Hand-over after my visit to the warehouse operator.

They want a low driverless carrier that drives under a storage rack, lifts it, takes it to a picking station and sets it down. They run the fleet themselves and pay for every repair. We would build 500 a year.

- Payload 1,000 kg, with its centre of gravity up to 1 m above the floor and 50 mm off centre.
- The racks exist: 1,200 by 1,000 mm, four 40 mm corner legs, 920 mm clear on the entry side, underside 290 mm above the floor.
- Lift stroke 60 mm, within 3 s. A raised rack stays up with the power off.
- In cross aisles the carrier turns on the spot under the raised rack while the rack keeps its heading, as often as wanted in one direction.
- No longer than 1,300 mm. No heavier than 320 kg, for their service hoist.
- 1.5 m/s empty, 0.7 m/s laden, eight hours on a charge.
- 48 V system. Their docks press on two contacts 70 mm apart, 139 mm above the floor.
- Position codes lie on the floor where carriers stop and turn, and under the middle of each rack. Both must be read.
- The concrete is old. Laden, it must start from rest against a 4 mm lip and roll over 8 mm sills.
- People work in the same aisles, so ISO 3691-4 applies.
- No greasing between yearly inspections. Their fitters want to change a drive wheel in 30 minutes with hand tools. A carrier with a flat battery must still be able to put its rack down and clear the aisle.
- Factory cost: 8,000 euros at most.

---

**Room between the legs**

I start with the rack, since it can't change. The inner corners of its legs stand hypot(560, 460) = 725 mm from the middle. A square-cornered body of 1,172 by 836 mm has a half diagonal of 720 mm, so it would pass the legs by only 5 mm as it turns. With bowed ends and 150 mm corner radii, the sweep over the bumpers is 1,243 mm across, which leaves 103 mm to each leg. The width leaves 42 mm a side on entry. The deck is 260 mm high when down and 320 mm when up, so the rack's feet clear the floor by 30 mm.

The codes lie under and over the turning centre. I keep that axis for two cameras, one looking down through the base and one up through the deck. No lift column can stand there.

**Grip on a bad floor**

I take 1,300 kg laden, or 12.75 kN. Two drive wheels sit at mid-length, with two swivel casters in front and two behind. If all six are fixed to a stiff frame, a hollow takes the load off a drive wheel. Sprung drive wheels are the usual cure. But a laden start against a lip needs about 2.5 kN of thrust, which at a friction of 0.6 asks for about 4 kN on the drive wheels. An empty carrier at the 320 kg limit weighs only 3.1 kN, so such springs would lift it off its casters.

So I use levers. Each side has a rocker, with its pivot 210 mm ahead of the axle and the front caster at its other end. The rear casters share a cross beam that swings on a lengthwise pin. The frame then stands on three points, and the wheel loads follow from the levers. Running forwards with a centred load, the pivots carry 455/665 of the weight and the drive wheels 180/390 of that, which is 4.0 kN. An 8 mm sill under one rear caster tilts the beam by 8/360, or 1.3 degrees of its 2.

Each wheel has a 48 V servo and a 22:1 in-wheel reducer. The peak of 145 N m on a 100 mm radius gives 2.9 kN for the pair. At 4,500 r/min the wheel could run at 2.1 m/s. I limit it to 1.7 empty and 0.8 laden, so that the scanner's field covers the stop. The reducer bears 6.5 kN against under 3 kN on a wheel.

**Lifting round an open centre**

A central screw or a scissor blocks the cameras. Four corner screws leave the middle free, but they need grease and a drive that keeps them level. I choose two cross shafts with bell cranks, joined by tie rods, which raise a platform on four links at x = ±210 mm. Two 30 mm posts in ball bushings keep it upright. One motor drives all of it through a belt, an 80:1 planetary reducer and a crank.

Load, platform and deck come to about 10.5 kN. At mid-stroke the rod carries 10.5 × 80/70 = 12 kN, and the crank needs 12 × 27 = 324 N m, a little more with the rod's angle. The drive gives 420 N m and the reducer is rated at 650. The crank turns 162.5 degrees at 90 degrees a second, so a stroke takes 1.8 s plus ramps. It ends 5.5 degrees past dead centre with the rod's eye on a welded stop. The raised rack then hangs on neither belt nor brake.

**Turning the deck**

A slewing ring with a 352 mm bore keeps the camera's view open and takes the tilt of an off-centre load. Its toothed outer ring carries the deck. The motor rides on the platform and the deck has no wires, so it can turn endlessly without a slip ring; only a hanging loop of leads follows the 60 mm stroke. The drive gives 1.27 × 20 × 7 × 0.87 = 155 N m. A full rack has an inertia of about 203 kg m², so the deck could also turn it, at 0.76 rad/s².

A solid 14 mm steel deck would weigh about 75 kg. I weld a 4 mm plate onto 10 mm ribs that run only from the ring to the rim.

**Plates, hoods and the 8,000 euros**

At 500 a year a cast frame would have to pay for its patterns and for large machining. I weld the frame from laser-cut steel, mostly S355. The side frames get their milled seats before welding, while they lie flat on the table, and the lift shafts run in spherical bearings that take up the welding error. Only the beam pin's seats are reamed in line afterwards. Pins and hubs are turned, and brackets are cut and bent.

The two covers are vacuum-formed 3 mm ABS. Injection tools of that size don't suit this volume. Forming asks for round shoulders and walls that lean inwards, with the slots routed later. The scanner's slot alone would leave a way in 36 mm high, so two bent strips of 2 mm ABS are cemented behind it, one on each side of the scanner. Their backs stand 2 mm behind the scanner's axis, clear of the beam, and the widest gap beside the scanner is 11 mm. The aprons round the foot are 2 mm steel, because they get kicked. The wheel rims are aluminium, with polyurethane treads moulded into grooves and pockets.

The cost aim also decides the sensing: one safety scanner, at the front. Reversing is therefore held to 0.1 m/s, which is enough for docking.

Every pivot of the lift, the rockers and the beam has a PTFE lining and runs dry; the posts' ball bushings are sealed.

**Leads, building and service**

Leads run over the front bridge, which carries most of the electronics, and along a duct on each side frame. The wheel motors' leads lie in troughs on the floor, with bends that take the rocker's 9 mm of travel.

The frame is welded first. Shafts, reducer, beam and rockers follow, then the bridge, the platform, the ring, the wheels, the battery and the covers, with the deck last. For service, eight screws free the deck, and ten more the hoods. A drive wheel comes off sideways after three cap screws and twelve M5, and the reducer stays closed. Beside the charging contacts sit a service socket and a brake release button, which are reached with all covers on. A trolley on that socket powers a flat carrier to lower its rack and creep away.

**The check**

- Payload: the lift drive is sized for it. The strength of the joints and the welded frame isn't shown, and must be worked out for the off-centre load before release. One rear caster can be asked to carry about 520 kg on a rating of 500, so missed there; full-load test to come.
- Height of the load: the load alone would lift the rear casters at 9.81 × 160/910 = 1.7 m/s² when it stands 50 mm forward. The normal laden ramp is 0.8, so met. A bumper stop at full torque would reach 2.2; with the carrier's own weight the limit is an estimated 2.4, which is thin. With the deck up, the drivers therefore cap the braking torque at 78 N m a wheel, which gives 2 × 78/0.1 = 1,560 N, or 1.2 m/s². From 0.8 m/s a bumper stop then takes 0.27 m instead of 0.15; to be tested.
- Rack fit: met, with 836 mm in 920, 260 under 290, and 103 mm to the legs in a turn.
- Length: met, 1,172 mm.
- Stroke, time and power-off hold: 60 mm and the hold are met; 1.8 s plus ramps is to be timed.
- Endless turning: met.
- Mass: my tally is about 282 kg, under 320; to be weighed.
- Speeds: met, 1.7 and 0.8 m/s.
- 48 V and eight hours: the pack is 48 V, so met; its 40 Ah allow 240 W on average, to be tested on their routes.
- Dock contacts and codes: positions met, with the contacts 70 mm apart and 139 mm up and both cameras on the turning axis; reading to be tested.
- 4 mm lip: forwards it takes up to 2.5 of the 2.9 kN and a friction of about 0.6, which dusty concrete may not give; to be tested. If their floor gives less, the rocker pivots must move nearer the axle, to load the drive wheels more, and the braking limits be worked out anew. Missed in reverse with the load 50 mm back: the rear casters then press with about 5.4 kN, and the lip asks 0.55 of that, or 3.0 kN. With the deck up, the control therefore bars reversing; the carrier turns under its rack and leaves forwards. Its sweep is wider than the rack's 1,000 mm, so the room beside stored racks must be checked.
- 8 mm sill: only rolling, since it asks more than the drives' thrust; to be tested.
- ISO 3691-4: missed at the lift, the rest to be assessed. A 12 mm finger can reach the lift's belt and crank. They need a fixed guard that clears the rod and lever through the whole stroke and leaves the belt adjustable; its shape is still to be worked out. In a turn only bumpers and a sounder guard the rear corners, and at 0.3 m/s the carrier wouldn't stop within the bumper's travel. Among people, the control therefore turns the corners at no more than reversing's 0.1 m/s, about 10 s for a quarter turn. Whether the capped torque then stops them within the bumper's travel is to be tested.
- Greasing: met for the lined pivots; the ball bushings, the casters and the deck's ring and gear must last from one yearly inspection to the next, to be tested.
- Wheel change and flat-battery rescue: provided for, to be timed and tried.
- Cost: not costed, so the 8,000 euros aren't shown; parts, welding and assembly must be priced at 500 a year before release. The formed hoods, the plates milled before welding, the single lift motor and the single scanner serve it.

Two trade-offs remain. Three support points give a narrower stance than four, so corners must be taken gently. The triangle's edge passes 293 × 455/665 = 200 mm beside the centre, and a load 50 mm off towards it leaves 145 mm. At a height of 1 m it would tip the frame at 9.81 × 145/1,000 = 1.4 m/s² sideways. The control caps laden curves at 0.5 m/s², so 0.8 m/s needs a radius of 1.3 m. The low rear casters are taken as 500 kg types by their wheel size, which the supplier must confirm; with the beam on its stop, one of them can carry the whole pair's load, which in reverse with the rack 50 mm back is about 520 kg, a little over that rating. They can still point that way when it lifts, so a type rated above 520 kg must be found, perhaps at the cost of room under the battery.

The model that follows has neither the guard for belt and crank nor the stronger rear casters yet. Both hold up its release, as do the strength and the cost that are still to be worked out.

design.py (build123d, millimetres) builds the pieces and their assembly, and ends with product, the parts list, where each made piece names the folder of its shop programs. Part 1 of 5:

FILE: design.py
"""Under-ride lifting robot for 1,000 kg: two drive wheels on rockers, a swinging caster beam, a crank lift and a turning deck. The front is at -x."""

import functools
from math import acos, asin, atan2, cos, degrees, dist, hypot, pi, radians, sin, tan

from build123d import *


# ---- Sizes of the outside
SIDES = (-1, 1)
HALF_LENGTH, HALF_WIDTH, CORNER_R, BOW_ANGLE = 570, 402, 150, 18  # the apron's outer face; each end is bowed
BOW_FLAT = 4  # straight between two rolled bends
GROUND, HOOD_FOOT, HOOD_TOP, HOOD_WALL, HOOD_SEAM = 25, 72, 232, 3, 1
# height, inset from the apron's face, further setback of the front end
HOOD_ROWS = [(72, 3, 0), (96, 3.6, 0), (120, 4.2, 0), (144, 4.9, 0), (166, 5.7, 1), (184, 7.5, 6), (199, 12, 13),
             (211, 20, 19), (220, 33, 23), (226, 47, 25), (230, 61, 25), (232, 74, 25)]
BROW_ROWS = [(330, 117), (360, 117), (385, 116.5), (403, 113), (421, 104)]  # y and radius of the eyebrow over a wheel
BROW_EDGE, BROW_DRAFT, BROW_BLEND = 399.5, 2, 4  # its edge lies inside the aprons, so that a hood lifts straight off
WELL_FRONT, WELL_REAR, WELL_HALF, WELL_R = -320, 266, 264, 6  # the hoods' opening round the platform
SLOT_CUTTER, SLOT_REACH = 50, 16  # the slots in the hoods end in this cutter's curve
BAFFLE_X, BAFFLE_T, BAFFLE_Z = -517, 2, (102, 141)  # behind the scanner's slot: the rear face, the sheet, and the lower and upper faces, which end under the stop button's flat
BAFFLE_Y, BAFFLE_HEAD_R = (20, 41, 280), 39  # where the roof starts, where floor and back start, and the end; the room round the scanner's head
SCAN_Z, SCAN_ANGLE, CHARGE_Z, CHARGE_ANGLE = (104, 140), 16, (110, 168), 8.3
LIGHT_Z, LIGHT_T, LIGHT_ANGLE, LIGHT_SWEEP, LIGHT_HALF, LIGHT_BACK, LIGHT_SCREWS = 155, 12, 32, 25, 70, 108, 112
FRONT_STOP, REAR_BUTTON = (11, 13, 175, 14), (57, 142, 168, 9)  # flats for the buttons: bearing, inset or radius, height, lean
KEYPAD_AT, KEYPAD = (0, 57, 227.5, 76), (130, 22, 2)
BUTTON_HOLE, LASER_HOLE, LEAD_HOLE, LASER_AT = 22.5, 12.2, 10, (15, 5.3, 155)
LASER_AIM = (-1000, 425)  # a point of the warning line on the floor
APRON_T, APRON_ARCH, APRON_STRIP, APRON_SLANT = 2, 120, 100, 8
FRONT_BAND, REAR_BAND, REAR_STEP, APRON_ENDS = 152, 182, (228, 194), (40, 45)  # upper edges, and where they drop at the corners
APRON_SCREW_X, APRON_SCREW_ANGLE = (152, 365), 9
SKIRT_SCREW = (56, CORNER_R, 90)  # bearing, radius and height of the screw that holds the hood's skirt to the strip, at each rear corner
WELL_NUT = (9.5, 10, 12, 0.8)  # across, long, and its flange
SLEEVE_D, SLEEVE_FLANGE, SLEEVE_HOLE, HOOD_POST_AF = 10, (20, 5), 10.2, 10  # a hood lies on the flanges of four sleeves
BUMPER_H, BUMPER_T, BUMPER_END, RAIL_Z, RAIL_W, RAIL_T = 54, 16, 122, 50, 28, 5
BUMPER_TRAVEL, BUMPER_LEAD, BUMPER_NOTCH = 8, (130, 67), 6  # its chamber; x and z where its lead passes a notch in the apron
DECK_HALF_LENGTH, DECK_HALF_WIDTH, DECK_CORNER_R, DECK_BOW = 485, 373, 170, 14
DECK_TOP, MAT_T, DECK_T, RIB_T = 260, 4, 4, 10
DECK_EYE, DECK_SLOT_X, DECK_SLOT, DECK_SLOT_R, MAT_INSET = 120, -355, (72, 110), 8, 1.5
LIFTING_AT, LIFTING_SEAT, LIFTING_BOSS = [(side * 430, 0) for side in SIDES], 26, 40  # plugged M10 threads for DIN 580 eyebolts
POD_NOSE, POD_TAIL, POD_W, POD_Z, POD_WALL, POD_EYE, POD_LEAD = -550, -487, 44, (213, 233), 2, 14, (-513, 0)
WHEEL_R, WHEEL_W, WHEEL_Y, TREAD_T = 100, 66, 341, 8  # WHEEL_Y: the inner face
CAP_T, CAP_DISH, CAP_SCREWS = 1.5, [(0, 0), (28, 0), (68, 6.5), (83, 7.5)], 36

# ---- Threads and fits
PITCH = {3: 0.5, 4: 0.7, 5: 0.8, 6: 1, 8: 1.25, 10: 1.5, 12: 1.75}
TAP_DRILL = {3: 2.5, 4: 3.3, 5: 4.2, 6: 5, 8: 6.8, 10: 8.5, 12: 10.2}
CLEARANCE = {3: 3.4, 4: 4.5, 5: 5.5, 6: 6.6, 8: 9, 10: 11, 12: 13.5}
SINK = {4: 9, 5: 11.2, 6: 13.5, 8: 18, 10: 22.4}  # countersinks for ISO 10642 heads
LEAD_IN, RUNNING, PRESS, END_PLAY = 0.5, 0.05, 0.05, 0.3
EDGE_BREAK = 0.25  # brushed onto the cut edges of large sheets
SEAT_TIGHT, JOURNAL_PLAY = 0.025, 0.03  # a spherical plain bearing is tight in its housing only, and slides onto its shaft
WASHERS = {"Small washer": (5.3, 10, 1), "Reducer washer": (10.5, 20, 2), "Terminal washer": (6.4, 14, 1.5), "Hood washer": (5.3, 15, 1.2), "Pinion washer": (6.4, 25, 2),
           "Guide washer": (6.4, 12, 1.6)}

# ---- Main frame
BASE_T, BASE_INSET, WHEEL_BAY, FLOOR_EYE = 5, 3, (224, 321), 195
FLOOR = GROUND + BASE_T
BEAD_ROOM = 6  # kept free beside each seam, for a fillet of 4
FRAME_Y, FRAME_T, FRAME_TOP, FRAME_FRONT, FRAME_REAR = 305, 12, 172, -500, 480  # FRAME_Y: the inner face of a side frame
EDGE_THREAD = 11  # depth of the threads in a side frame's upper edge
FRAME_OUT, FRAME_MID = FRAME_Y + FRAME_T, FRAME_Y + FRAME_T / 2
FRAME_WINDOWS = [(-323, 60, 110, 36), (0, WHEEL_R, 98, 106), (172, 138, 68, 26), (172, 78, 68, 60), (392, 74, 60, 40)]  # x, z, length, height
CROSS_X, CROSS_T, CROSS_H = (92, 335), 10, 58  # front faces of the cross members
CROSS_HOLES, CROSS_HOLE = (50, 190, 240), 26  # none beside the reducer's bracket, where the shear is highest
CROSS_CREST = [(40, FLOOR + CROSS_H), (-85, 176), (-135, 176), (-FRAME_Y, 100)]  # y and z of the front member's upper edge
REAR_CREST = [(280, 104), (-280, 104), (-FRAME_Y, FLOOR + CROSS_H)]  # the same of the rear one
STOP_RIB_H, STOP_LAND, STOP_FLANKS = 28, 14, (36, 66)  # the crank's stop: its height at the ends, the land under the rod's eye, and the slopes ahead of it and behind
LINER_X, LINER = 118, (70, 120, 4)  # the wall behind each wheel
CASTER_X, CASTER_Y = (-415, 430), (224, 180)  # front, rear
CASTER_H, CASTER_WELL, CASTER_PLATE, CASTER_HOLES, CASTER_TRAIL, CASTER_R, CASTER_W = 100, 150, (100, 110), (80, 90), 25, 37.5, 30
REAR_CASTER_H, REAR_CASTER_PLATE, REAR_CASTER_HOLES, REAR_CASTER_R, REAR_CASTER_W = 90, (95, 120), (75, 100), 32.5, 35  # lower and wider, to swing under the battery
HOUSING_Y, HOUSING_TOP, HOUSING_T, HOUSING_BEND, HOUSING_WINDOW = (248, 280), 108, 6, 8, (100, 26, 26)  # a roof's inner and outer edge; the window's length, height and middle
REAR_MEMBER_X, REAR_MEMBER_T, REAR_MEMBER_HOLES, REAR_MEMBER_HOLE = 504, 8, (90, 150, 210), 36
HOUSING_L, HOUSING_X = REAR_MEMBER_X - CROSS_X[1] - CROSS_T, (REAR_MEMBER_X + CROSS_X[1] + CROSS_T) / 2  # the bay between the cross member and the rear member
TAB_W, TAB_H, TAB_T, TAB_GAP = 24, 41, 6, 0.08  # a hood that is leant on comes down on the tabs
ANGLE_W, ANGLE_T, ANGLE_FOOT, ANGLE_SCREWS = 36, 4, 25, [(-11, -17), (11, -17)]  # beside the rockers the tabs are bolted angles

# ---- Rockers and bridge. Heights on a pivot count outward from the side frame, and on a hub from the arm.
PIVOT, ROCKER_Y, ROCKER_T, ROCKER_SWING = (-210, 90), 325, 12, 2.5  # ROCKER_Y: the inner face of an arm
ROCKER_OUT = ROCKER_Y + ROCKER_T
ROCKER_NOSE, ROCKER_DEPTH, ROCKER_BOSS, ROCKER_W = (70, 132), 90, (70, 60), 110  # the arm's edges at the caster; its depth at the pivot; its half sizes at the wheel
ROCKER_FLARE, ROCKER_FLARE_R = 50, 25  # the caster's plate widens by this much toward the pivot, where it meets the arm
PIVOT_D, PIVOT_FLANGE, PIVOT_PILOT, PIVOT_BOLTS, PIVOT_THREAD, PIVOT_PLAY = 30, (76, 7), (20, 10), 54, 18, 0.2
PIVOT_BUSH = (34, 16, 42, 2)  # PTFE-lined flanged bush, ISO 3547: outside, length, and its flange
ROCKER_HUB, ROCKER_HUB_FLANGE, ROCKER_HUB_SPIGOT, ROCKER_HUB_BOLTS = (48, 39), (76, 10), (46, 10.8), 62
PIVOT_END = ROCKER_OUT - FRAME_OUT + ROCKER_HUB[1] + PIVOT_BUSH[3] + PIVOT_PLAY
STOP_DISC = (38, 10)
BRIDGE_X, BRIDGE_Z, BRIDGE_T, BRIDGE_LIP, BRIDGE_SCREW_X = (-476, -304), 136, 3, 16, (-488, -344)
BRIDGE_TOP = BRIDGE_Z + BRIDGE_T

# ---- Rear caster beam. Lengths along its pin count rearward from the cross member's front face.
BEAM_PIVOT, BEAM_SWING = (0, 60), 2  # y and z of the pin
BEAM_BAY, BEAM_HUB_BAY = (136, 536), (HOUSING_L + 2, 40)  # the opening in the base, through which the beam goes in
BEAM_PLATE, BEAM_T, BEAM_HOLE, BEAM_HOLE_PITCH, BEAM_SEAT_HOLE = (104, 484), 8, 64, 80, 50
CHEEK_T, CHEEK_REACH, CHEEK_BELLY = 6, 264, [(30, 36), (170, 69)]  # y and z of a cheek's lower edge, under the hub and over a caster's wheels
BEAM_HUB_D, BEAM_HUB_HOLE = 32, 32.2
KEEPER, KEEPER_T, KEEPER_PITCH, KEEPER_BITE, KEEPER_SLOT, KEEPER_NOTCH = (20, 52), 4, 32, 3, 5, (12, 64)  # the notch is in the charge panel's foot
BEAM_PIN_L, BEAM_PIN_SLOT = 186, REAR_MEMBER_X + REAR_MEMBER_T + KEEPER_T / 2 - CROSS_X[1]
BEAM_WINDOW = (116, 494)  # in the battery tray

# ---- Wheel drives. Heights on a reducer count outward from the rocker's arm.
SERVO_W, SERVO_L, SERVO_PILOT, SERVO_BOLTS, SERVO_SHAFT, SERVO_FLANGE = 80, 170, 70, 90, (19, 35), 10  # 80 mm servo frame
SERVO_PLUGS = (-110, -145)
WHEEL_RATIO, CARRIER_D, CARRIER_BOLTS = 22, 132, 110
HUB_SPIGOT, HUB_BOLTS, HUB_FLANGE, HUB_FACE, HUB_WEB, HUB_END, RIM_BORE = 145, 157, 168, 48, 8, 60, 170
RIM_START = WHEEL_Y - ROCKER_OUT
RIM_GROOVES, RIM_GROOVE, RIM_KEYS, RIM_KEY = (7, 20, 33, 59), (6, 2), 12, (8, 2)  # the tread is cast into grooves and round pockets; width and depth of each

# ---- Lift
STROKE, ARM, TIE_ARM, LINK_L, LINK_T, LINK_R, BUSH_FLANGE = 60, 80, 70, 100, 12, 19, 2
SHAFT_X, SHAFT_Z, SHAFT_AF, HUB_R = (-136, 284), 90, 40, 36
SWING = degrees(asin(STROKE / 2 / ARM))  # a shaft turns this far to each side of mid-stroke
LUG_T, LUG_R, LUG_FOOT, LUG_W, LUG_SCREWS, LUG_THREAD, LUG_POCKET = 15, 20, 23, 50, 34, 16, (16, 1)
LUG_Y = 210  # inner faces, from the middle outward: lug, link, bell crank, tie rod
LINK_Y = LUG_Y + LUG_T + BUSH_FLANGE
BELL_Y = LINK_Y + LINK_T + BUSH_FLANGE
TIE_Y = BELL_Y + LUG_T + BUSH_FLANGE
TIE_WAIST, TIE_RISE = 16, 6  # a tie rod's waist lies above its pins, clear of the wheel motor's travel
PIN_D, PIN_PRESS, PIN_GRIP = 20, 0.04, LUG_T + BUSH_FLANGE + LINK_T + END_PLAY
LUG_PIN_GROOVE, PIN_SCREW, PIN_SCREW_DOG, KEY_HOLE = (16, 4.15), (6, 12), (4, 3), 8  # diameters and lengths; the platform's holes for a hexagon key
BUSH = (23, 11.5, 30, 1.5)  # PTFE-lined flanged bush, ISO 3547: outside, length, and its flange
CLIP_GROOVE, CLIP_T, GROOVE_W = {20: 19, 25: 23.9}, 1.2, 1.3  # DIN 471
BEARING, ROD_BEARING = (35, 55, 20, 25, 47), (25, 42, 16, 20, 35.5)  # GE35 and GE25, ISO 12240-1: bore, outside, widths of the outer and the inner ring, sphere
BLOCK_X, BLOCK_H, BLOCK_T, BLOCK_SCREWS, BLOCK_PINS = (-61, 45), 82, 25, [(x, side * 30) for x in (-50, 34) for side in SIDES], [(-50, side * 12) for side in SIDES]
SHIM_T, BLOCK_DOWEL, LEVER_STOP = 1, (8, 24), (6, 16, 11)  # a lever's stop: across, long, and deep in the shaft
BLOCK_Y, BLOCK_BORE = FRAME_Y - SHIM_T - BLOCK_T, BEARING[1] - 6
HEXAGON_END = BLOCK_Y - (BEARING[3] - BEARING[2]) / 2 - END_PLAY
CRANK_AT, CRANK_R, ROD_L, LEVER_L, LEVER_ANGLE = (180, 107), 27, 81, 70, 120
CRANK_D, CRANK_T, CRANK_BOLTS, CRANK_SPIGOT, CRANK_PIN_D, CRANK_BOSS = 108, 25, 80, (25, 3), ROD_BEARING[0], (44, 5)
CRANK_PRESS, CRANK_PIN_LIP, CRANK_RECESS = 0.07, 1.5, (28.5, 3.5)  # the pin is u7 in H7; its head stands out by the lip, and lies in the recess
CRANK_RELIEF, CRANK_COUNTERBORE = 6, (14, 15)
CRANK_DOWEL, CRANK_DOWEL_AT = (8, 9, 10), (-CRANK_BOLTS / 2, 0)  # its head across and long, and the depth of its hole in the flange
DOWEL_SHANK, DOWEL_TIGHT = (6, 12), 0.02  # across and long; p6 in the crank's H7
DIAMOND_LAND, DIAMOND_WAIST = 2, 6  # the dowel's head: the width of its two lands, and its size along the crank's radius
ROD_T, ROD_R, LEVER_R, LEVER_T, ROD_GAP = 15, 29, 24, 25, 1
GEAR_Y, GEAR_W, GEAR_L, GEAR_PILOT, GEAR_BOLTS, GEAR_NOSE, GEAR_RATIO, GEAR_SHAFT = -104, 140, 144, 130, 165, 20, 80, (22, 28)
ROD_Y = GEAR_Y - GEAR_NOSE - CRANK_T - CRANK_BOSS[1]  # the faces that look to +y: of the rod's bearings, and of the lever
LEVER_Y = ROD_Y - ROD_BEARING[3] - ROD_GAP
BELT_TEETH, BELT_PITCH, BELT_W, BELT_CENTRES, BELT_ANGLE, PULLEY_Y, PULLEY_W = (24, 60), 5, 15, 77.2, 161, 68, 22  # HTD 375-5M
STAND_Y, STAND_T, STAND_X, STAND_RIB, STAND_SCREWS = 84, 6, (112, 162, 258), 34, [(x, 106) for x in (175, 210, 247)]
STAND_SLIDE, JACK_AT, JACK_L = (-2, 8), (STAND_Y - STAND_T / 2, 59), 100  # to tighten the belt, and to slip it off; y and z of the screw that sets it
GUIDE_AT, GUIDE_D, GUIDE_BORE, GUIDE_BOLTS, GUIDE_GAP, GUIDE_PAD, GUIDE_FLANGE, GUIDE_HOLE = (210, 168), 58, 35, (40, 60), 3, (88, 10), (86, 10), 7
POST_D, POST_L, POST_THREAD, POST_SEAT = 30, 143, 22, 5
BUSHING, BUSHING_CLIP = (47, 68), (49.5, 1.85, 4)  # self-aligning ball bushing, ISO 10285; the groove for DIN 472, and the land above it
LIMIT_AT, LIMIT_Z, FLAG_Y, SHEET_T = (66, -196), 90, -175, 3
LIMIT_SCREWS, FLAG_SCREWS = [(56, -218), (76, -218)], [(58, -196), (80, -196)]

# ---- Platform and slewing unit
PLATFORM_Z, PLATFORM_T, PLATFORM, PLATFORM_BORE, RING_SEAT = 182, 12, (484, 464), 336, (406, 2)
MODULE, RING_TEETH, PINION_TEETH, PINION_ANGLE, BACKLASH, PINION_W = 3, 154, 22, 196, 0.15, 28
RING_BORE, RING_RACE, RING_H, RING_STEP, INNER_BOLTS, OUTER_BOLTS = 352, 403, 32, 6, 374, 428
TURN_RATIO, TURN_FLANGE, TURN_PILOT, TURN_BOLTS, TURN_SHAFT = 20, 90, 80, 100, 20  # 90 mm gearbox frame
TURN_AXIS, TURN_PLUGS = -92, (112, 146)  # the motor's axis under the flange, and its plugs along it
TRAY_T, TRAY_GAP, TRAY_SKIRT, TRAY_BORE, TRAY_HOLES, HOME_ANGLE = 1, 4, 17, 406, (240, 436), 157.5
SPACER, SPACER_T, RIM_W, DECK_HOLE = (396, 460), 12, 14, 19
DECK_DOWEL, DECK_DOWEL_HOLE, DECK_DOWEL_ANGLES = (8, 28), 8.3, (11, 169)  # not opposite, so that ring, spacer and deck go together one way only
SPOKE_ROOTS, SPOKE_TIP = {15: 46, 45: 28, 75: 20}, (520, 12)  # bearing and width at the hub; radius and width at the tip
GUARD_T, GUARD_HALF, GUARD_H, GUARD_ENDS, GUARD_SCREWS = 2, 40, 43, (34, 13), [(-26, -53), (22, -53)]  # from the pinion's axis
HANGER_X, HANGER_Y, HANGER_Z, HANGER_W, HANGER_SCREWS = (-222, -190, -152), 103, 134, 16, (-176, -160)
WINDOW_LAP = 10
PLATFORM_TOP = PLATFORM_Z + PLATFORM_T
RING_Z, RING_SPIGOT, POST_SEAT_D = PLATFORM_TOP - RING_SEAT[1], RING_BORE - 2 * RUNNING, POST_D + JOURNAL_PLAY
SPACER_Z = RING_Z + RING_STEP + RING_H
RIB_Z = SPACER_Z + SPACER_T

# ---- Supply, electronics and sensors
BATTERY, BATTERY_X, BATTERY_SCREWS, BATTERY_TRAY_T, BATTERY_LIP, BATTERY_SOCKET_Z = (170, 480, 110), 416, (110, 516), 2, 14, 75
CHARGE_X, CHARGE_PANEL, CHARGE_BLOCK, CONTACT, CONTACT_PITCH, CHARGE_SCREWS = 544, (324, 142), (150, 44, 12), (44, 26, 10), 70, [(524, -65), (524, 65)]
CHARGE_BLOCK_SCREWS, CONTACT_BOSS, CONTACT_SCREW_PITCH, LUG_LEAF, SWITCH_Y, FITTING_Y = 136, (16, 9), 30, 1.5, 100, 136
SCANNER, SCANNER_X, SCANNER_Z, SCANNER_SCREWS = (80, 95), -481, 55, [(-525, -49), (-525, 49)]
CAMERA_Z, CAMERA_EARS, CAMERA_SCREWS = 140, 60, [(-18, 72), (18, 72)]
DUCT_X, DUCT_W, DUCT_H, DUCT_T, DUCT_GAPS = (-200, 345), 46, 22, 2, [(184, 48), (262, 56)]  # a gap: its middle and length
DUCT_TIES, TIE_SLOT = (-170, -60, 20, 110, 221, 328), (7, 4)
TROUGH, TROUGH_AT, TROUGH_T = (130, 34, 16), (-166, 281), 1  # on the floor, for a wheel motor's leads
TROUGH_HOLES, TROUGH_TIES = [(side * 50, 0) for side in SIDES], (-56, -28, 56)
SOUNDER, SOUNDER_EARS, SOUND_HOLE, SOUND_HOLES = (60, 36), 76, 8, 30  # it speaks down through a ring of holes in the base
HOOD_SCREWS = [(x, side * FRAME_MID) for x in (-330, -140, 140, 330) for side in SIDES]
WHEEL_DRIVER, SMALL_DRIVER, COMPUTER, SAFETY_UNIT, CHOPPER = (130, 90, 40), (90, 70, 36), (130, 100, 42), (110, 70, 40), (130, 90, 50)  # cases, with an ear at each end
SOCKET, SOCKET_Z, SOCKET_PAIR, SOCKET_ROW = 10, 17, (-11, 11), (-18, -9, 0, 9, 18)  # at both ends of a case
SUPPLY_SOCKET, SPEED_SOCKET = (16, -34), (48, -34)  # on top of a wheel driver
STRIP, STRIP_Y = (100, 10, 6), 20  # the two rows of keyed plug-in terminals on top of the safety controller
REAR_UNIT_AT = (260, 360)  # on the floor outside the side frames, behind the wheels' liners
UNIT_X, WHEEL_DRIVER_Y, COMPUTER_Y, SAFETY_Y, CONTACTOR_Y, CONTACTOR_PITCH, CONTACTOR_EARS = -390, 256, 154, -32, -186, 80, 60  # on the bridge
TURN_DRIVER_Y, CHOPPER_Y = 85, -95  # on the floor under it
POWER_BOARD, POWER_BOARD_Y, CONTROL_BOARD, CONTROL_BOARD_Y, LIGHT_BOARD = (150, 90), -116, (140, 90), 52, (128, 16)
BOARD_T, BOARD_MARGIN, BOARD_LIFT = 1.6, 5, 8
POWER_INLETS, POWER_OUTLETS, FUSE_Y = [(-46, -33), (46, -33)], [(32 * k - 48, 33) for k in range(4)], 3  # where the plugs stand on the boards
PRECHARGE_PLUG = (-68, 20)
CONTROL_PLUGS, LIGHT_PLUGS = [[(16 * k - 56, side * 29) for k in range(8)] for side in SIDES], (0, 30)


# ---- Helpers for outlines and places
UP, DOWN = (Align.CENTER, Align.CENTER, Align.MIN), (Align.CENTER, Align.CENTER, Align.MAX)


def polar(r, angle, about=(0, 0)):
    return about[0] + r * cos(radians(angle)), about[1] + r * sin(radians(angle))


def circle_of(d, count, start=0, about=(0, 0)):
    return [polar(d / 2, start + 360 * k / count, about) for k in range(count)]


def corners_of(dx, dy, about=(0, 0)):
    return [(about[0] + i * dx / 2, about[1] + j * dy / 2) for i in SIDES for j in SIDES]


def at_height(z, points):
    return [(x, y, z) for x, y in points]


def facing(side, x, y, z, turn=0):
    """A place whose z points along side * y, and whose y points up before the turn."""
    return Plane((x, y, z), x_dir=(-side, 0, 0), z_dir=(0, side, 0)).location * Rot(0, 0, turn)


def pointing(origin, way, x_dir=None):
    return Plane(origin, x_dir=x_dir, z_dir=way).location


def upright(y):
    """For a plate that is drawn in x and z: its underside lies at y, and it is thick toward -y."""
    return facing(-1, 0, y, 0)


@functools.cache
def blind_thread(d, depth):
    """A tapped hole below z = 0, with the deeper core hole and the drill's point."""
    core, floor = TAP_DRILL[d] / 2, depth + 3 * PITCH[d]
    with BuildPart() as hole:
        with BuildSketch(Plane.XZ):
            Polygon((0, 0), (0, -floor - core * tan(radians(31))), (core, -floor), (core, -depth), (d / 2, -depth), (d / 2, 0), align=None)
        revolve()
    return hole.part


@functools.cache
def blind_hole(d, depth):
    """A drilled hole below z = 0, with the drill's point."""
    with BuildPart() as hole:
        with BuildSketch(Plane.XZ):
            Polygon((0, 0), (0, -depth - d / 2 * tan(radians(31))), (d / 2, -depth), (d / 2, 0), align=None)
        revolve()
    return hole.part


def fitted_holes(points, d, thickness):
    """Reamed or bored holes through a plate, with a lead-in on both faces."""
    with Locations(*at_height(thickness, points), *[Pos(x, y) * Rot(180, 0, 0) for x, y in points]):
        CounterSinkHole(d / 2, d / 2 + LEAD_IN, thickness, 90)


def brushed(blank):
    """A flat blank, with its cut edges broken on both faces."""
    with BuildPart() as plate:
        add(blank)
        levels = plate.edges().group_by(Axis.Z)
        chamfer(levels[0] + levels[-1], EDGE_BREAK)
    return plate.part


def tapered(a, ra, b, rb):
    """The outline of a lever: two bosses and their tangents."""
    way, lean = degrees(atan2(b[1] - a[1], b[0] - a[0])), degrees(acos((ra - rb) / dist(a, b)))
    Polygon(polar(ra, way - lean, a), polar(rb, way - lean, b), polar(rb, way + lean, b), polar(ra, way + lean, a), align=None)
    for centre, r in ((a, ra), (b, rb)):
        with Locations(centre):
            Circle(r)


def bent(points, t, r):
    """The section of a bent strip whose outer face runs through the points, with the metal on its left."""
    with BuildSketch(mode=Mode.PRIVATE) as section:
        with BuildLine():
            FilletPolyline(*points, radius=r + t)
            offset(amount=t, side=Side.LEFT, kind=Kind.INTERSECTION)
        make_face()
    return section.sketch


def plan_centres(half_length=HALF_LENGTH, half_width=HALF_WIDTH, corner=CORNER_R, angle=BOW_ANGLE, flat=BOW_FLAT):
    """The radius of a bowed end, the centre of its arc, and the centre of the corner beside it."""
    a = radians(angle)
    bow = (half_width - flat * cos(a) - corner * (1 - sin(a))) / sin(a)
    return bow, (half_length - bow, 0), (half_length - bow + (bow - corner) * cos(a) - flat * sin(a), half_width - corner)


BOW_R, BOW_CENTRE, CORNER_CENTRE = plan_centres()


def end_edges(inset, start_x=0, flat=BOW_FLAT, form=(HALF_LENGTH, HALF_WIDTH, CORNER_R, BOW_ANGLE)):
    """The outline round the +x end, from start_x on one side to start_x on the other."""
    bow, middle, centre = plan_centres(*form, flat)
    r, angle = form[2] - inset, form[3]
    half = [(start_x, form[1] - inset), polar(r, 90, centre), polar(r, 45 + angle / 2, centre), polar(r, angle, centre), polar(bow - inset, angle, middle)]
    p = [Vector(x, -y) for x, y in half] + [Vector(form[0] - inset, 0)] + [Vector(x, y) for x, y in half[::-1]]
    spans = [p[0:2], p[1:4], p[3:5], p[4:7], p[6:8], p[7:10], p[9:11]]
    return [Edge.make_three_point_arc(*s) if len(s) == 3 else Edge.make_line(*s) for s in spans if (s[0] - s[-1]).length > 0.01]


def plan(inset=0, setback=0, flat=0, form=(HALF_LENGTH, HALF_WIDTH, CORNER_R, BOW_ANGLE)):
    """The closed outline in plan; the front end may stand back."""
    rear = end_edges(inset, 0, flat, form)[1:-1]
    front = [Pos(setback, 0) * Rot(0, 0, 180) * e for e in rear]
    return Wire([*rear, Edge.make_line(rear[-1] @ 1, front[0] @ 0), *front, Edge.make_line(front[-1] @ 1, rear[0] @ 0)])


def deck_plan(inset=0):
    return Face(plan(inset, form=(DECK_HALF_LENGTH, DECK_HALF_WIDTH, DECK_CORNER_R, DECK_BOW)))


def on_end(end, angle, inset, z, lean=0):
    """A place on a bowed end (-1: the front), with z pointing out and leaning up."""
    (x, y), (u, v), (out, up) = polar(BOW_R - inset, angle, BOW_CENTRE), polar(1, angle), polar(1, lean)
    return pointing((end * x, y, z), (end * u * out, v * out, up), (-v, end * u, 0))


def on_corner(end, side, angle, r, z, lean=0):
    """A place at a corner, angle degrees round from the side, with z pointing out and leaning up."""
    u, v = end * sin(radians(angle)), side * cos(radians(angle))
    out, up = polar(1, lean)
    return pointing((end * CORNER_CENTRE[0] + r * u, side * CORNER_CENTRE[1] + r * v, z), (u * out, v * out, up), (-v, u, 0))


BUTTON_SEATS = [on_end(-1, *FRONT_STOP), *[on_corner(1, side, *REAR_BUTTON) for side in SIDES]]  # two stop buttons, then the start button
KEYPAD_PLACE = on_end(1, *KEYPAD_AT)
SKIRT_SEATS = [on_corner(1, side, *SKIRT_SCREW) for side in SIDES]
WELL_NUT_SEATS = [seat * Pos(0, 0, -APRON_T - WELL_NUT[3] - 0.1) for seat in SKIRT_SEATS]
LASER_EYES = [on_end(-1, side * LASER_AT[0], *LASER_AT[1:]).position for side in SIDES]
LASER_SEATS = [pointing(eye, Vector(LASER_AIM[0], side * LASER_AIM[1]) - eye) for side, eye in zip(SIDES, LASER_EYES)]
POD_EYE_PLACE = pointing((POD_NOSE, 0, sum(POD_Z) / 2), (-1, 0, 0), (0, 1, 0))
LIGHT_PLACES = [on_corner(-1, side, LIGHT_ANGLE, 0, LIGHT_Z) * Rot(-90, 0, -90) for side in SIDES]  # x points out, z up


# ---- Hoods, aprons and bumpers
def brow(side, wall, foot):
    """The eyebrow over a wheel: an arch that closes in toward its edge."""
    arches = []
    for k, (y, r) in enumerate(BROW_ROWS):
        before, after = BROW_ROWS[max(k - 1, 0)], BROW_ROWS[min(k + 1, len(BROW_ROWS) - 1)]
        lean = atan2(before[1] - after[1], after[0] - before[0])
        y, r = y - wall * sin(lean), r - wall * cos(lean)
        x, z = polar(r, BROW_DRAFT, (0, WHEEL_R))
        toe = x + (z - foot) * tan(radians(BROW_DRAFT))
        p = [Vector(u, side * y, v) for u, v in ((toe, foot), (x, z), (0, WHEEL_R + r), (-x, z), (-toe, foot))]
        arches.append(Wire([Edge.make_line(*p[:2]), Edge.make_three_point_arc(*p[1:4]), Edge.make_line(*p[3:]), Edge.make_line(p[4], p[0])]))
    return Solid.make_loft(arches)


@functools.cache
def hood_body(wall=0):
    """The shape of both hoods as one solid; with wall, the room under them, which is also the forming tool."""
    rows = []
    for k, (z, inset, setback) in enumerate(HOOD_ROWS):
        below, above = HOOD_ROWS[max(k - 1, 0)], HOOD_ROWS[min(k + 1, len(HOOD_ROWS) - 1)]
        lean = atan2(above[1] - below[1], above[0] - below[0]) if z < HOOD_TOP else pi / 2
        more = wall * (hypot(above[0] - below[0], above[1] + above[2] - below[1] - below[2]) / hypot(above[0] - below[0], above[1] - below[1]) - 1)
        rows.append(Pos(0, 0, z - wall * sin(lean)) * plan(inset + wall * cos(lean), setback + more))
    foot = HOOD_FOOT - 24
    rows.insert(0, Pos(0, 0, foot) * plan(2 * HOOD_ROWS[0][1] - HOOD_ROWS[1][1] + wall))
    with BuildPart() as body:
        add(Solid.make_loft(rows))
        for side in SIDES:
            add(brow(side, wall, foot + 2))
        split(bisect_by=Plane.XY.offset(foot + 6))
        fillet(body.edges().filter_by(lambda e: abs(e.center().X) < APRON_ARCH and e.center().Z > HOOD_FOOT and e.bounding_box().size.Z > 10
                                      and abs(e.center().Y) < HALF_WIDTH), BROW_BLEND + wall)
        with Locations(*[seat * Pos(0, 0, -wall) for seat in (*BUTTON_SEATS, KEYPAD_PLACE)]):
            Box(300, 130, 20, align=UP, mode=Mode.SUBTRACT)
    return body.part


def hood_shell(end):
    with BuildPart() as shell:
        with Locations((end * (HOOD_SEAM + HALF_LENGTH) / 2, 0, HOOD_FOOT)):
            Box(HALF_LENGTH, 2 * BROW_EDGE, HOOD_TOP, align=UP)
        add(hood_body(), mode=Mode.INTERSECT)
        add(hood_body(HOOD_WALL), mode=Mode.SUBTRACT)
        with BuildSketch(Plane.XY.offset(HOOD_TOP)):
            with Locations(((WELL_FRONT + WELL_REAR) / 2, 0)):
                RectangleRounded(WELL_REAR - WELL_FRONT, 2 * WELL_HALF, WELL_R)
        extrude(amount=2 * HOOD_WALL, both=True, mode=Mode.SUBTRACT)
        with Locations(*[(x, y, HOOD_TOP) for x, y in HOOD_SCREWS if x * end > 0]):
            Hole(SLEEVE_HOLE / 2, 2 * HOOD_WALL)
    return shell.part


def hood_slots(end):
    """Each slot in a hood's wall as the arc that its cutter follows (centre, radius, middle and half angle) and its two heights."""
    reach = BOW_R - HOOD_ROWS[2][1] + SLOT_REACH
    if end > 0:
        return [(BOW_CENTRE, reach, 0, CHARGE_ANGLE, CHARGE_Z)]
    lights = [((-CORNER_CENTRE[0], side * CORNER_CENTRE[1]), CORNER_R - HOOD_ROWS[4][1] + SLOT_REACH, side * (90 + LIGHT_ANGLE), LIGHT_SWEEP,
               (LIGHT_Z - 0.5, LIGHT_Z + LIGHT_T + 0.1)) for side in SIDES]
    return [((-BOW_CENTRE[0], 0), reach, 180, SCAN_ANGLE, SCAN_Z), *lights]


def slot_cuts(end):
    cuts = []
    for centre, r, middle, half, (low, high) in hood_slots(end):
        with BuildPart() as cut:
            with BuildSketch(Plane.XY.offset(low)):
                SlotArc(Edge.make_three_point_arc(*[polar(r, middle + k * half, centre) for k in (-1, 0, 1)]), SLOT_CUTTER)
            extrude(amount=high - low)
        cuts.append(cut.part)
    return cuts


@functools.cache
def make_front_hood():
    with BuildPart() as hood:
        add(hood_shell(-1))
        add(slot_cuts(-1), mode=Mode.SUBTRACT)
        with Locations(BUTTON_SEATS[0]):
            Hole(BUTTON_HOLE / 2, 10)
        with Locations(*LASER_SEATS):
            Hole(LASER_HOLE / 2, 10)
        with Locations((*POD_LEAD, HOOD_TOP)):
            Hole(LEAD_HOLE / 2, 20)
    return hood.part


@functools.cache
def make_rear_hood():
    with BuildPart() as hood:
        add(hood_shell(1))
        add(slot_cuts(1), mode=Mode.SUBTRACT)
        with Locations(*BUTTON_SEATS[1:]):
            Hole(BUTTON_HOLE / 2, 10)
        with Locations(KEYPAD_PLACE):
            Hole(LEAD_HOLE / 2, 10)
        with Locations(*WELL_NUT_SEATS):
            Hole(WELL_NUT[0] / 2, 10)
    return hood.part


def make_hood_sleeve():
    """Bonded into a hood from below. The screw clamps washer, sleeve and post, metal on metal, and the plastic lies between flange and washer."""
    with BuildPart() as sleeve:
        Cylinder(SLEEVE_FLANGE[0] / 2, SLEEVE_FLANGE[1], align=DOWN)
        Cylinder(SLEEVE_D / 2, HOOD_WALL, align=UP)
        Hole(CLEARANCE[6] / 2)
    return sleeve.part


def apron_screws(inset, z):
    """The six screws of an apron at the +x end, pointing out."""
    return [*[facing(side, x, side * (HALF_WIDTH - inset), z) for side in SIDES for x in APRON_SCREW_X],
            *[on_end(1, side * APRON_SCREW_ANGLE, inset, z) for side in SIDES]]


def apron(upper_edge, drop, more_screws=()):
    """Rolled from strip and drawn for the +x end; upper_edge lists (x, z) along a side, and drops at that angle round the corner."""
    top = upper_edge[-1][1]
    with BuildPart() as band:
        with BuildSketch(Plane.XY.offset(GROUND)):
            add(Face(plan(0, flat=BOW_FLAT), [plan(APRON_T, flat=BOW_FLAT)]))
        extrude(amount=top - GROUND)
        with BuildSketch(Plane.XZ):
            Polygon((-2 * HALF_LENGTH, 0), (0, 0), *upper_edge, (upper_edge[-1][0], HOOD_TOP), (-2 * HALF_LENGTH, HOOD_TOP), align=None)
            with Locations((0, WHEEL_R)):
                Circle(APRON_ARCH)
                Rectangle(2 * APRON_ARCH, WHEEL_R, align=(Align.CENTER, Align.MAX))
            with Locations((0, BUMPER_LEAD[1])):
                SlotCenterToCenter(2 * BUMPER_LEAD[0], BUMPER_NOTCH)
        extrude(amount=HALF_LENGTH, both=True, mode=Mode.SUBTRACT)
        for side in SIDES:  # the edge drops to a strip across the end
            with BuildSketch(Plane(on_corner(1, side, drop, CORNER_R, APRON_STRIP))):
                slant = (HOOD_TOP - APRON_STRIP) * tan(radians(APRON_SLANT))
                Polygon((0, 0), (-side * 40, 0), (-side * 40, HOOD_TOP - APRON_STRIP), (side * slant, HOOD_TOP - APRON_STRIP), align=None)
            extrude(amount=20, both=True, mode=Mode.SUBTRACT)
        with Locations((HALF_LENGTH, 0, APRON_STRIP)):
            Box(200, 2 * polar(CORNER_R, 82 - drop, CORNER_CENTRE)[1], HOOD_TOP, align=UP, mode=Mode.SUBTRACT)
        with Locations(*apron_screws(0, RAIL_Z)):
            Hole(2.5, 5)
        for seat in more_screws:
            with Locations(seat):
                Hole(CLEARANCE[6] / 2, 5)
    return band.part


def front_apron_blank():
    return apron([(0, FRONT_BAND), (APRON_ARCH, FRONT_BAND)], APRON_ENDS[0])


def rear_apron_blank():
    return apron([(0, REAR_BAND), (REAR_STEP[0] - 4, REAR_BAND), (REAR_STEP[0] + 4, REAR_STEP[1])], APRON_ENDS[1], SKIRT_SEATS)


def brushed_apron(blank):
    """An apron, with the edges of its outer and its inner face broken."""
    with BuildPart() as band:
        add(blank)
        for inset in (0, APRON_T):
            outline = plan(inset, flat=BOW_FLAT)
            skin = [face for face in band.faces() if all(outline.distance_to((v.X, v.Y)) < 0.01 for v in face.vertices())]
            rims = [edge for face in skin for edge in face.outer_wire().edges()]
            chamfer([edge for edge in rims if rims.count(edge) == 1], EDGE_BREAK)
    return band.part


@functools.cache
def make_front_apron():
    return brushed_apron(front_apron_blank())


@functools.cache
def make_rear_apron():
    return brushed_apron(rear_apron_blank())


def rail_section(play=0):
    """The dovetail, across (outward) and up from the middle of its back."""
    return [(0, -RAIL_W / 2 + 3 - play), (RAIL_T + play, -RAIL_W / 2 - play), (RAIL_T + play, RAIL_W / 2 + play), (0, RAIL_W / 2 - 3 + play)]


RAIL_START = Plane((BUMPER_END, -HALF_WIDTH, RAIL_Z), x_dir=(0, -1, 0), z_dir=(-1, 0, 0))


@functools.cache
def make_bumper_rail():
    with BuildPart() as rail:
        with BuildSketch(RAIL_START):
            Polygon(*rail_section(), align=None)
        sweep(path=Pos(0, 0, RAIL_Z) * Wire(end_edges(0, BUMPER_END)))
        with Locations(*apron_screws(-RAIL_T, RAIL_Z)):
            CounterSinkHole(2.25, 4.5, RAIL_T + 1, 90)
    return rail.part


@functools.cache
def make_bumper():
    """A bought safety edge: a hollow rubber profile with a contact strip."""
    with BuildPart() as bumper:
        with BuildSketch(RAIL_START) as section:
            with Locations((0, GROUND - RAIL_Z)):
                Rectangle(BUMPER_T, BUMPER_H, align=Align.MIN)
            fillet(section.vertices().group_by(Axis.X)[-1], BUMPER_T - 3)
            Polygon(*rail_section(0.1), align=None, mode=Mode.SUBTRACT)
            with Locations(((BUMPER_T + RAIL_T) / 2, 0)):
                SlotOverall(RAIL_W, BUMPER_TRAVEL, rotation=90, mode=Mode.SUBTRACT)
        sweep(path=Pos(0, 0, RAIL_Z) * Wire(end_edges(0, BUMPER_END)))
    return bumper.part


def make_light_guide():
    """Colourless acrylic that glows as its lamps do, green in normal running. Its nose fills the slot in the hood; they shine into the notch in its back."""
    outer = CORNER_R - HOOD_ROWS[4][1]
    with BuildPart() as guide:
        with BuildSketch():
            Circle(outer + 2)
            Rectangle(2 * CORNER_R, 2 * LIGHT_HALF, mode=Mode.INTERSECT)
            Circle(outer - HOOD_WALL - 1.5)
            with Locations((LIGHT_BACK, 0)):
                Rectangle(CORNER_R, 2 * LIGHT_HALF + 16, align=(Align.MIN, Align.CENTER), mode=Mode.INTERSECT)
                Rectangle(6, LIGHT_SCREWS - 14, mode=Mode.SUBTRACT)
        extrude(amount=LIGHT_T)
        with Locations(*[pointing((LIGHT_BACK, side * LIGHT_SCREWS / 2, LIGHT_T / 2), (-1, 0, 0)) for side in SIDES]):
            add(blind_thread(3, 9), mode=Mode.SUBTRACT)
    return guide.part


@functools.cache
def pod_body(wall=0):
    with BuildPart() as body:
        with BuildSketch(Plane.XY.offset(POD_Z[0])):
            with Locations(((POD_NOSE + POD_TAIL) / 2, 0)):
                RectangleRounded(POD_TAIL - POD_NOSE - 2 * wall, POD_W - 2 * wall, 12 - wall)
        extrude(amount=POD_Z[1] - POD_Z[0] - wall, taper=1)
        fillet(body.edges().group_by(Axis.Z)[-1], 2.5 - wall)
    return body.part


def make_sensor_pod():
    """A moulded cap, open below, whose rim follows the hood."""
    with BuildPart() as pod:
        add(pod_body())
        add([pod_body(POD_WALL), hood_body()], mode=Mode.SUBTRACT)
        with Locations(POD_EYE_PLACE):
            Hole(POD_EYE / 2 + 0.1, 2 * POD_WALL)
    return pod.part


def make_left_baffle():
    """Bent from sheet and cemented behind the scanner's slot, beside the scanner: no finger gets in, and the beam passes in front of its back."""
    (low, high), (roof, start, end), t = BAFFLE_Z, BAFFLE_Y, BAFFLE_T
    with BuildPart() as baffle:
        with BuildSketch(Plane.XZ):
            add(bent([(-HALF_LENGTH, low), (BAFFLE_X, low), (BAFFLE_X, high), (-HALF_LENGTH, high)], t, t))
        extrude(amount=end)
        with Locations((SCANNER_X - SCANNER[0] / 2, 0, 0)):  # the hood is lowered over the scanner
            Cylinder(BAFFLE_HEAD_R, 2 * HOOD_TOP, mode=Mode.SUBTRACT)
            Box(2 * SCANNER[0], 2 * roof, 2 * HOOD_TOP, mode=Mode.SUBTRACT)
            Box(2 * SCANNER[0], 2 * start, 2 * (high - t - 1), mode=Mode.SUBTRACT)
        add(hood_body(HOOD_WALL), mode=Mode.INTERSECT)
    return baffle.part


def make_right_baffle():
    return make_left_baffle().mirror(Plane.XZ)


# ---- Places worked out from the sizes
def crank_angle(shaft_angle, way):
    """Where the crank stands when the shafts are turned by that angle from mid-stroke: before its top dead centre (1), or past it (-1)."""
    tip = polar(LEVER_L, LEVER_ANGLE + shaft_angle, (SHAFT_X[1], SHAFT_Z))
    reach = dist(tip, CRANK_AT)
    return degrees(atan2(tip[1] - CRANK_AT[1], tip[0] - CRANK_AT[0]) + way * acos((reach ** 2 + CRANK_R ** 2 - ROD_L ** 2) / (2 * reach * CRANK_R)))


def swung(x, z, angle):
    """Where a point of a rocker lies when the caster's end is raised by that angle."""
    return polar(dist((x, z), PIVOT), degrees(atan2(z - PIVOT[1], x - PIVOT[0])) - angle, PIVOT)


def ears(case, about=(0, 0)):
    """The four screws of an electronic unit."""
    return corners_of(case[0] + 14, case[1] - 20, about)


def board_holes(board, about=(0, 0)):
    return corners_of(board[0] - 2 * BOARD_MARGIN, board[1] - 2 * BOARD_MARGIN, about)


CRANK_DOWN = crank_angle(SWING, 1)
CRANK_TRAVEL = round(CRANK_DOWN - crank_angle(-SWING, -1), 1)
CRANK_REST = polar(CRANK_R, CRANK_DOWN - CRANK_TRAVEL, CRANK_AT)  # the crank pin with the deck up, 5.5 degrees past dead centre
CRANK_PIN_AT, LEVER_TIP = polar(CRANK_R, CRANK_DOWN, CRANK_AT), polar(LEVER_L, LEVER_ANGLE + SWING, (SHAFT_X[1], SHAFT_Z))

ARM_TIPS = [polar(ARM, 180 + SWING, (x, SHAFT_Z)) for x in SHAFT_X]
TIE_TIPS = [polar(TIE_ARM, 90 + SWING, (x, SHAFT_Z)) for x in SHAFT_X]
LIFT_MOTOR_AT = polar(BELT_CENTRES, BELT_ANGLE, CRANK_AT)
PINION_AT = polar(MODULE * (RING_TEETH + PINION_TEETH) / 2, PINION_ANGLE)
HOME_AT = polar(OUTER_BOLTS / 2, HOME_ANGLE)
GUIDES = [(side * GUIDE_AT[0], side * GUIDE_AT[1]) for side in SIDES]
CASTERS = [(x, side * y) for x, y in zip(CASTER_X, CASTER_Y) for side in SIDES]  # the front pair first
BEAM_HUB_L, KEEPER_AT = HOUSING_L - 2 * BUSH_FLANGE, (PIN_D / 2 - KEEPER_BITE + KEEPER[0] / 2, BEAM_PIVOT[1])
BEAM_THREADS, KEEPER_SCREWS = [p for x, y in CASTERS[2:] for p in corners_of(*REAR_CASTER_HOLES, (0, y))], circle_of(KEEPER_PITCH, 2, 90, KEEPER_AT)
REAR_UNITS, TROUGHS = ([(x, side * y) for side in SIDES] for x, y in (REAR_UNIT_AT, TROUGH_AT))
TROUGH_SCREWS, SOUNDER_AT = [(x + u, y + v) for x, y in TROUGHS for u, v in TROUGH_HOLES], (UNIT_X, 0)
# the long side of each bearing block looks to the middle, which keeps the front ones' screws 3 clear of the pivots' flanges
BLOCK_HOLES, BLOCK_DOWEL_HOLES = ([(x + end * u, SHAFT_Z + v) for end, x in zip(SIDES, SHAFT_X) for u, v in pattern] for pattern in (BLOCK_SCREWS, BLOCK_PINS))
CONTACTORS = [(UNIT_X + side * CONTACTOR_PITCH / 2, CONTACTOR_Y) for side in SIDES]
CONTACTOR_SCREWS = [(x + side * CONTACTOR_EARS / 2, y) for x, y in CONTACTORS for side in SIDES]
BRIDGE_UNIT_SCREWS = [*[p for side in SIDES for p in ears(WHEEL_DRIVER, (UNIT_X, side * WHEEL_DRIVER_Y))], *ears(COMPUTER, (UNIT_X, COMPUTER_Y)),
                      *ears(SAFETY_UNIT, (UNIT_X, SAFETY_Y)), *CONTACTOR_SCREWS]
FLOOR_UNIT_SCREWS = [*ears(SMALL_DRIVER, (UNIT_X, TURN_DRIVER_Y)), *ears(CHOPPER, (UNIT_X, CHOPPER_Y)), *circle_of(SOUNDER_EARS, 2, 0, SOUNDER_AT)]
BOARD_POSTS = [*board_holes(POWER_BOARD, (UNIT_X, POWER_BOARD_Y)), *board_holes(CONTROL_BOARD, (UNIT_X, CONTROL_BOARD_Y))]
REAR_UNIT_SCREWS = [p for unit in REAR_UNITS for p in ears(SMALL_DRIVER, unit)]
FRAME_EDGE_THREADS = [*[(x, BRIDGE_Z, 6) for x in BRIDGE_SCREW_X], *[(x, BRIDGE_Z if x < BRIDGE_X[1] else FRAME_TOP, 5) for x, y in HOOD_SCREWS if y > 0]]
BASE_THREADS = {5: [*SCANNER_SCREWS, *CHARGE_SCREWS, *LIMIT_SCREWS, *STAND_SCREWS], 4: [*FLOOR_UNIT_SCREWS, *REAR_UNIT_SCREWS, *TROUGH_SCREWS]}
ANGLE_Y = HALF_WIDTH - APRON_T - TAB_GAP
ANGLE_HOLES = [(u - x, side * (ANGLE_Y + v)) for side in SIDES for x in APRON_SCREW_X for u, v in ANGLE_SCREWS]
PIVOT_SCREWS, ROCKER_HUB_SCREWS, GUIDE_SCREWS = circle_of(PIVOT_BOLTS, 4, 45), circle_of(ROCKER_HUB_BOLTS, 6), corners_of(*GUIDE_BOLTS)
GUIDE_HOLES = [p for guide in GUIDES for p in corners_of(*GUIDE_BOLTS, guide)]
LUGS = [(x, side * (LUG_Y + LUG_T / 2)) for x, z in ARM_TIPS for side in SIDES]
LUG_HOLES, TURN_HOLES = [(x + side * LUG_SCREWS / 2, y) for x, y in LUGS for side in SIDES], circle_of(TURN_BOLTS, 4, 45, PINION_AT)
TRAY_SCREWS, GUARD_THREADS, HANGER_THREADS = corners_of(*TRAY_HOLES), [(PINION_AT[0] + x, PINION_AT[1] + y) for x, y in GUARD_SCREWS], [(x, HANGER_Y) for x in HANGER_SCREWS]
PLATFORM_THREADS = {8: circle_of(INNER_BOLTS, 8), 4: [*TRAY_SCREWS, *GUARD_THREADS, *HANGER_THREADS], 5: FLAG_SCREWS, 12: [HOME_AT]}
DECK_SCREWS, DECK_DOWELS = circle_of(OUTER_BOLTS, 8, 22.5), [polar(OUTER_BOLTS / 2, angle) for angle in DECK_DOWEL_ANGLES]
CRANK_SCREWS = circle_of(CRANK_BOLTS, 8, 22.5)[1:-1]
BEARING_SEAT, ROD_SEAT = BEARING[1] - SEAT_TIGHT, ROD_BEARING[1] - SEAT_TIGHT
LEVER_MIDDLES = [(1, BELL_Y + LUG_T / 2, LUG_T), (-1, BELL_Y + LUG_T / 2, LUG_T), (1, LEVER_T / 2 - LEVER_Y, LEVER_T)]  # along a shaft: both bell cranks, the drive lever
LEVER_STOPS = [way * (y + end * (t + LEVER_STOP[0] + 0.2) / 2) for way, y, t in LEVER_MIDDLES for end in SIDES]


# ---- Main frame: one weldment. Its plates get their seats before welding; the bearings that they carry align themselves.
def floor_eye(lap=0):
    """The lower camera's opening, or with lap its window; both end short of the cross member's weld."""
    with BuildSketch(mode=Mode.PRIVATE) as eye:
        Circle(FLOOR_EYE / 2 + lap)
        with Locations((CROSS_X[0] - BEAD_ROOM - WINDOW_LAP + lap, 0)):
            Rectangle(FLOOR_EYE, FLOOR_EYE, align=(Align.MIN, Align.CENTER), mode=Mode.SUBTRACT)
    return eye.sketch


def base_blank():
    with BuildPart() as plate:
        with BuildSketch():
            add(Face(plan(BASE_INSET)))
            for side in SIDES:
                with Locations((0, side * (WHEEL_BAY[1] + 50))):
                    RectangleRounded(WHEEL_BAY[0], 100, 10, mode=Mode.SUBTRACT)
            add(floor_eye(), mode=Mode.SUBTRACT)
            with Locations(*CASTERS):
                Circle(CASTER_WELL / 2, mode=Mode.SUBTRACT)
            with Locations((CASTER_X[1], 0)):
                RectangleRounded(*BEAM_BAY, 10, mode=Mode.SUBTRACT)
            with Locations((HOUSING_X, 0)):
                RectangleRounded(*BEAM_HUB_BAY, 4, mode=Mode.SUBTRACT)
            with Locations(*GUIDE_HOLES):
                Circle(CLEARANCE[10] / 2, mode=Mode.SUBTRACT)  # the tap of the guide pads runs out in them
            with Locations(SOUNDER_AT, *circle_of(SOUND_HOLES, 6, 0, SOUNDER_AT)):
                Circle(SOUND_HOLE / 2, mode=Mode.SUBTRACT)
        extrude(amount=BASE_T)
    return plate.part


def make_base_plate():
    with BuildPart() as plate:
        add(brushed(base_blank()))
        for d, points in BASE_THREADS.items():
            with Locations(*points):
                Hole(d / 2)
        with Locations(*[Pos(x, y) * Rot(180, 0, 0) for x, y in ANGLE_HOLES]):
            CounterSinkHole(CLEARANCE[5] / 2, SINK[5] / 2, BASE_T, 90)
    return plate.part


def make_side_frame():
    """Carries a rocker's pivot and both lift shafts. The upper and lower edges of the front window are the rocker's hard stops."""
    front, rear = CASTER_X[0] - ROCKER_W / 2 - 6, CASTER_X[0] + ROCKER_W / 2 + ROCKER_FLARE
    with BuildPart() as frame:
        with BuildSketch() as outline:
            Polygon((FRAME_FRONT, FLOOR), (FRAME_REAR, FLOOR), (FRAME_REAR, FLOOR + 25), (DUCT_X[1], FRAME_TOP), (DUCT_X[0] - 10, FRAME_TOP),
                    (DUCT_X[0] - 60, BRIDGE_Z), (FRAME_FRONT, BRIDGE_Z), align=None)
            fillet(outline.vertices().filter_by_position(Axis.Y, FLOOR + 1, FRAME_TOP), 6)
            for x, z, length, height in FRAME_WINDOWS:
                with Locations((x, z)):
                    RectangleRounded(length, height, 10, mode=Mode.SUBTRACT)
        extrude(amount=FRAME_T)
        with BuildSketch() as window:
            Polygon(*[swung(x, CASTER_H, -ROCKER_SWING) for x in (front, rear)], *[swung(x, CASTER_H + ROCKER_T, ROCKER_SWING) for x in (rear, front)], align=None)
            fillet(window.vertices(), 4)
        extrude(amount=FRAME_T, mode=Mode.SUBTRACT)
        fitted_holes([PIVOT], PIVOT_PILOT[0], FRAME_T)
        with Locations(*circle_of(PIVOT_BOLTS, 4, 45, PIVOT)):
            Hole(8 / 2)
        with Locations(*BLOCK_HOLES):
            Hole(CLEARANCE[10] / 2)
        fitted_holes(BLOCK_DOWEL_HOLES, BLOCK_DOWEL[0], FRAME_T)
        for x, z, d in FRAME_EDGE_THREADS:
            with Locations(pointing((x, z, FRAME_T / 2), (0, 1, 0))):
                add(blind_thread(d, EDGE_THREAD), mode=Mode.SUBTRACT)
    return frame.part


def cross_member(upper_edge, threads):
    """Stands on the base between the side frames; upper_edge lists (y, z) from right to left."""
    with BuildPart() as member:
        with BuildSketch() as outline:
            Polygon((-FRAME_Y, FLOOR), (FRAME_Y, FLOOR), (FRAME_Y, FLOOR + CROSS_H), *upper_edge, align=None)
            if bends := outline.vertices().filter_by_position(Axis.X, 1 - FRAME_Y, FRAME_Y - 1):
                fillet(bends, 40)
            with Locations(*[(side * y, FLOOR + CROSS_H / 2) for y in CROSS_HOLES for side in SIDES]):
                Circle(CROSS_HOLE / 2, mode=Mode.SUBTRACT)
        extrude(amount=CROSS_T)
        with Locations(*threads):
            Hole(6 / 2)
    return member.part


def pin_seat(t):
    """Both seats of the beam's pin are reamed in line from the rear, after welding."""
    with Locations((*BEAM_PIVOT, t)):
        CounterSinkHole(PIN_D / 2, PIN_D / 2 + LEAD_IN, t, 90)


def make_front_member():
    """Rises to the top of the reducer's bracket, as a gusset to both its sides against the crank's overhang."""
    return cross_member(CROSS_CREST, CAMERA_SCREWS)


def make_cross_member():
    """Closes the front of the caster beam's bay, and carries the front end of its pin."""
    with BuildPart() as member:
        add(cross_member(REAR_CREST, [JACK_AT]))
        pin_seat(CROSS_T)
    return member.part


def make_rear_member():
    """Carries the rear end of the beam's pin, and leads its load into both caster housings."""
    top = REAR_CREST[0][1]
    with BuildPart() as member:
        with BuildSketch() as outline:
            with Locations((0, FLOOR)):
                Rectangle(2 * HOUSING_Y[1], top - FLOOR, align=(Align.CENTER, Align.MIN))
            fillet(outline.vertices().group_by(Axis.Y)[-1], 6)
            with Locations(*[(side * y, (FLOOR + top) / 2) for y in REAR_MEMBER_HOLES for side in SIDES]):
                Circle(REAR_MEMBER_HOLE / 2, mode=Mode.SUBTRACT)
        extrude(amount=REAR_MEMBER_T)
        pin_seat(REAR_MEMBER_T)
        with Locations(*KEEPER_SCREWS):
            Hole(6 / 2)
    return member.part


def make_wheel_liner():
    """Keeps the tyre, and what it picks up, from the leads and units in the bay behind it."""
    with BuildPart() as liner:
        with BuildSketch() as outline:
            Rectangle(*LINER[:2], align=(Align.CENTER, Align.MIN))
            fillet(outline.vertices().group_by(Axis.Y)[-1], 5)
        extrude(amount=LINER[2])
    return liner.part


def make_reducer_bracket():
    """Spans the cross members, and dips under the rear lift shaft. The reducer is bolted through it, so it has no fit or thread for the welds to spoil."""
    start, top, neck = CROSS_X[0] + CROSS_T, PLATFORM_Z - 3, SHAFT_Z - 29
    with BuildPart() as bracket:
        with BuildSketch() as outline:
            Polygon((start, FLOOR), (CROSS_X[1], FLOOR), (CROSS_X[1], FLOOR + CROSS_H), (SHAFT_X[1] + 29, FLOOR + CROSS_H), (SHAFT_X[1] + 29, neck),
                    (SHAFT_X[1] - 29, neck), (SHAFT_X[1] - 29, top), (start, top), align=None)
            fillet(outline.vertices().group_by(Axis.Y)[1], 20)
            fillet(outline.vertices().group_by(Axis.Y)[-1], 6)
            with Locations(CRANK_AT):
                Circle((GEAR_PILOT + 0.4) / 2, mode=Mode.SUBTRACT)
        extrude(amount=FRAME_T)
        with Locations(*circle_of(GEAR_BOLTS, 4, 45, CRANK_AT)):
            Hole(CLEARANCE[10] / 2)
    return bracket.part


def make_crank_stop():
    """A rib between the cross members that rises under the rod's eye. Past dead centre the load presses the eye onto it, and belt and brake carry nothing."""
    start, end, neck, top = CROSS_X[0] + CROSS_T, CROSS_X[1], FLOOR + STOP_RIB_H, round(CRANK_REST[1] - ROD_R, 1)
    front, rear = (round(CRANK_REST[0]) + side * STOP_LAND / 2 for side in SIDES)
    with BuildPart() as stop:
        with BuildSketch() as outline:
            Polygon((start, FLOOR), (end, FLOOR), (end, neck), (rear + STOP_FLANKS[1], neck), (rear, top), (front, top), (front - STOP_FLANKS[0], neck), (start, neck), align=None)
            fillet(outline.vertices().group_by(Axis.Y)[1].sort_by(Axis.X)[1:3], ROD_R)
        extrude(amount=FRAME_T)
    return stop.part


def make_guide_pad():
    """Spreads a guide's moment into the base. Both pads are tapped in one jig after welding."""
    with BuildPart() as pad:
        Cylinder(GUIDE_PAD[0] / 2, GUIDE_PAD[1], align=UP)
        with Locations(*GUIDE_SCREWS):
            Hole(6 / 2)
    return pad.part


HOUSING_THREADS = [(way * (BATTERY_X - HOUSING_X + end * BATTERY_SCREWS[0] / 2), BATTERY_SCREWS[1] / 2) for way in SIDES for end in SIDES]
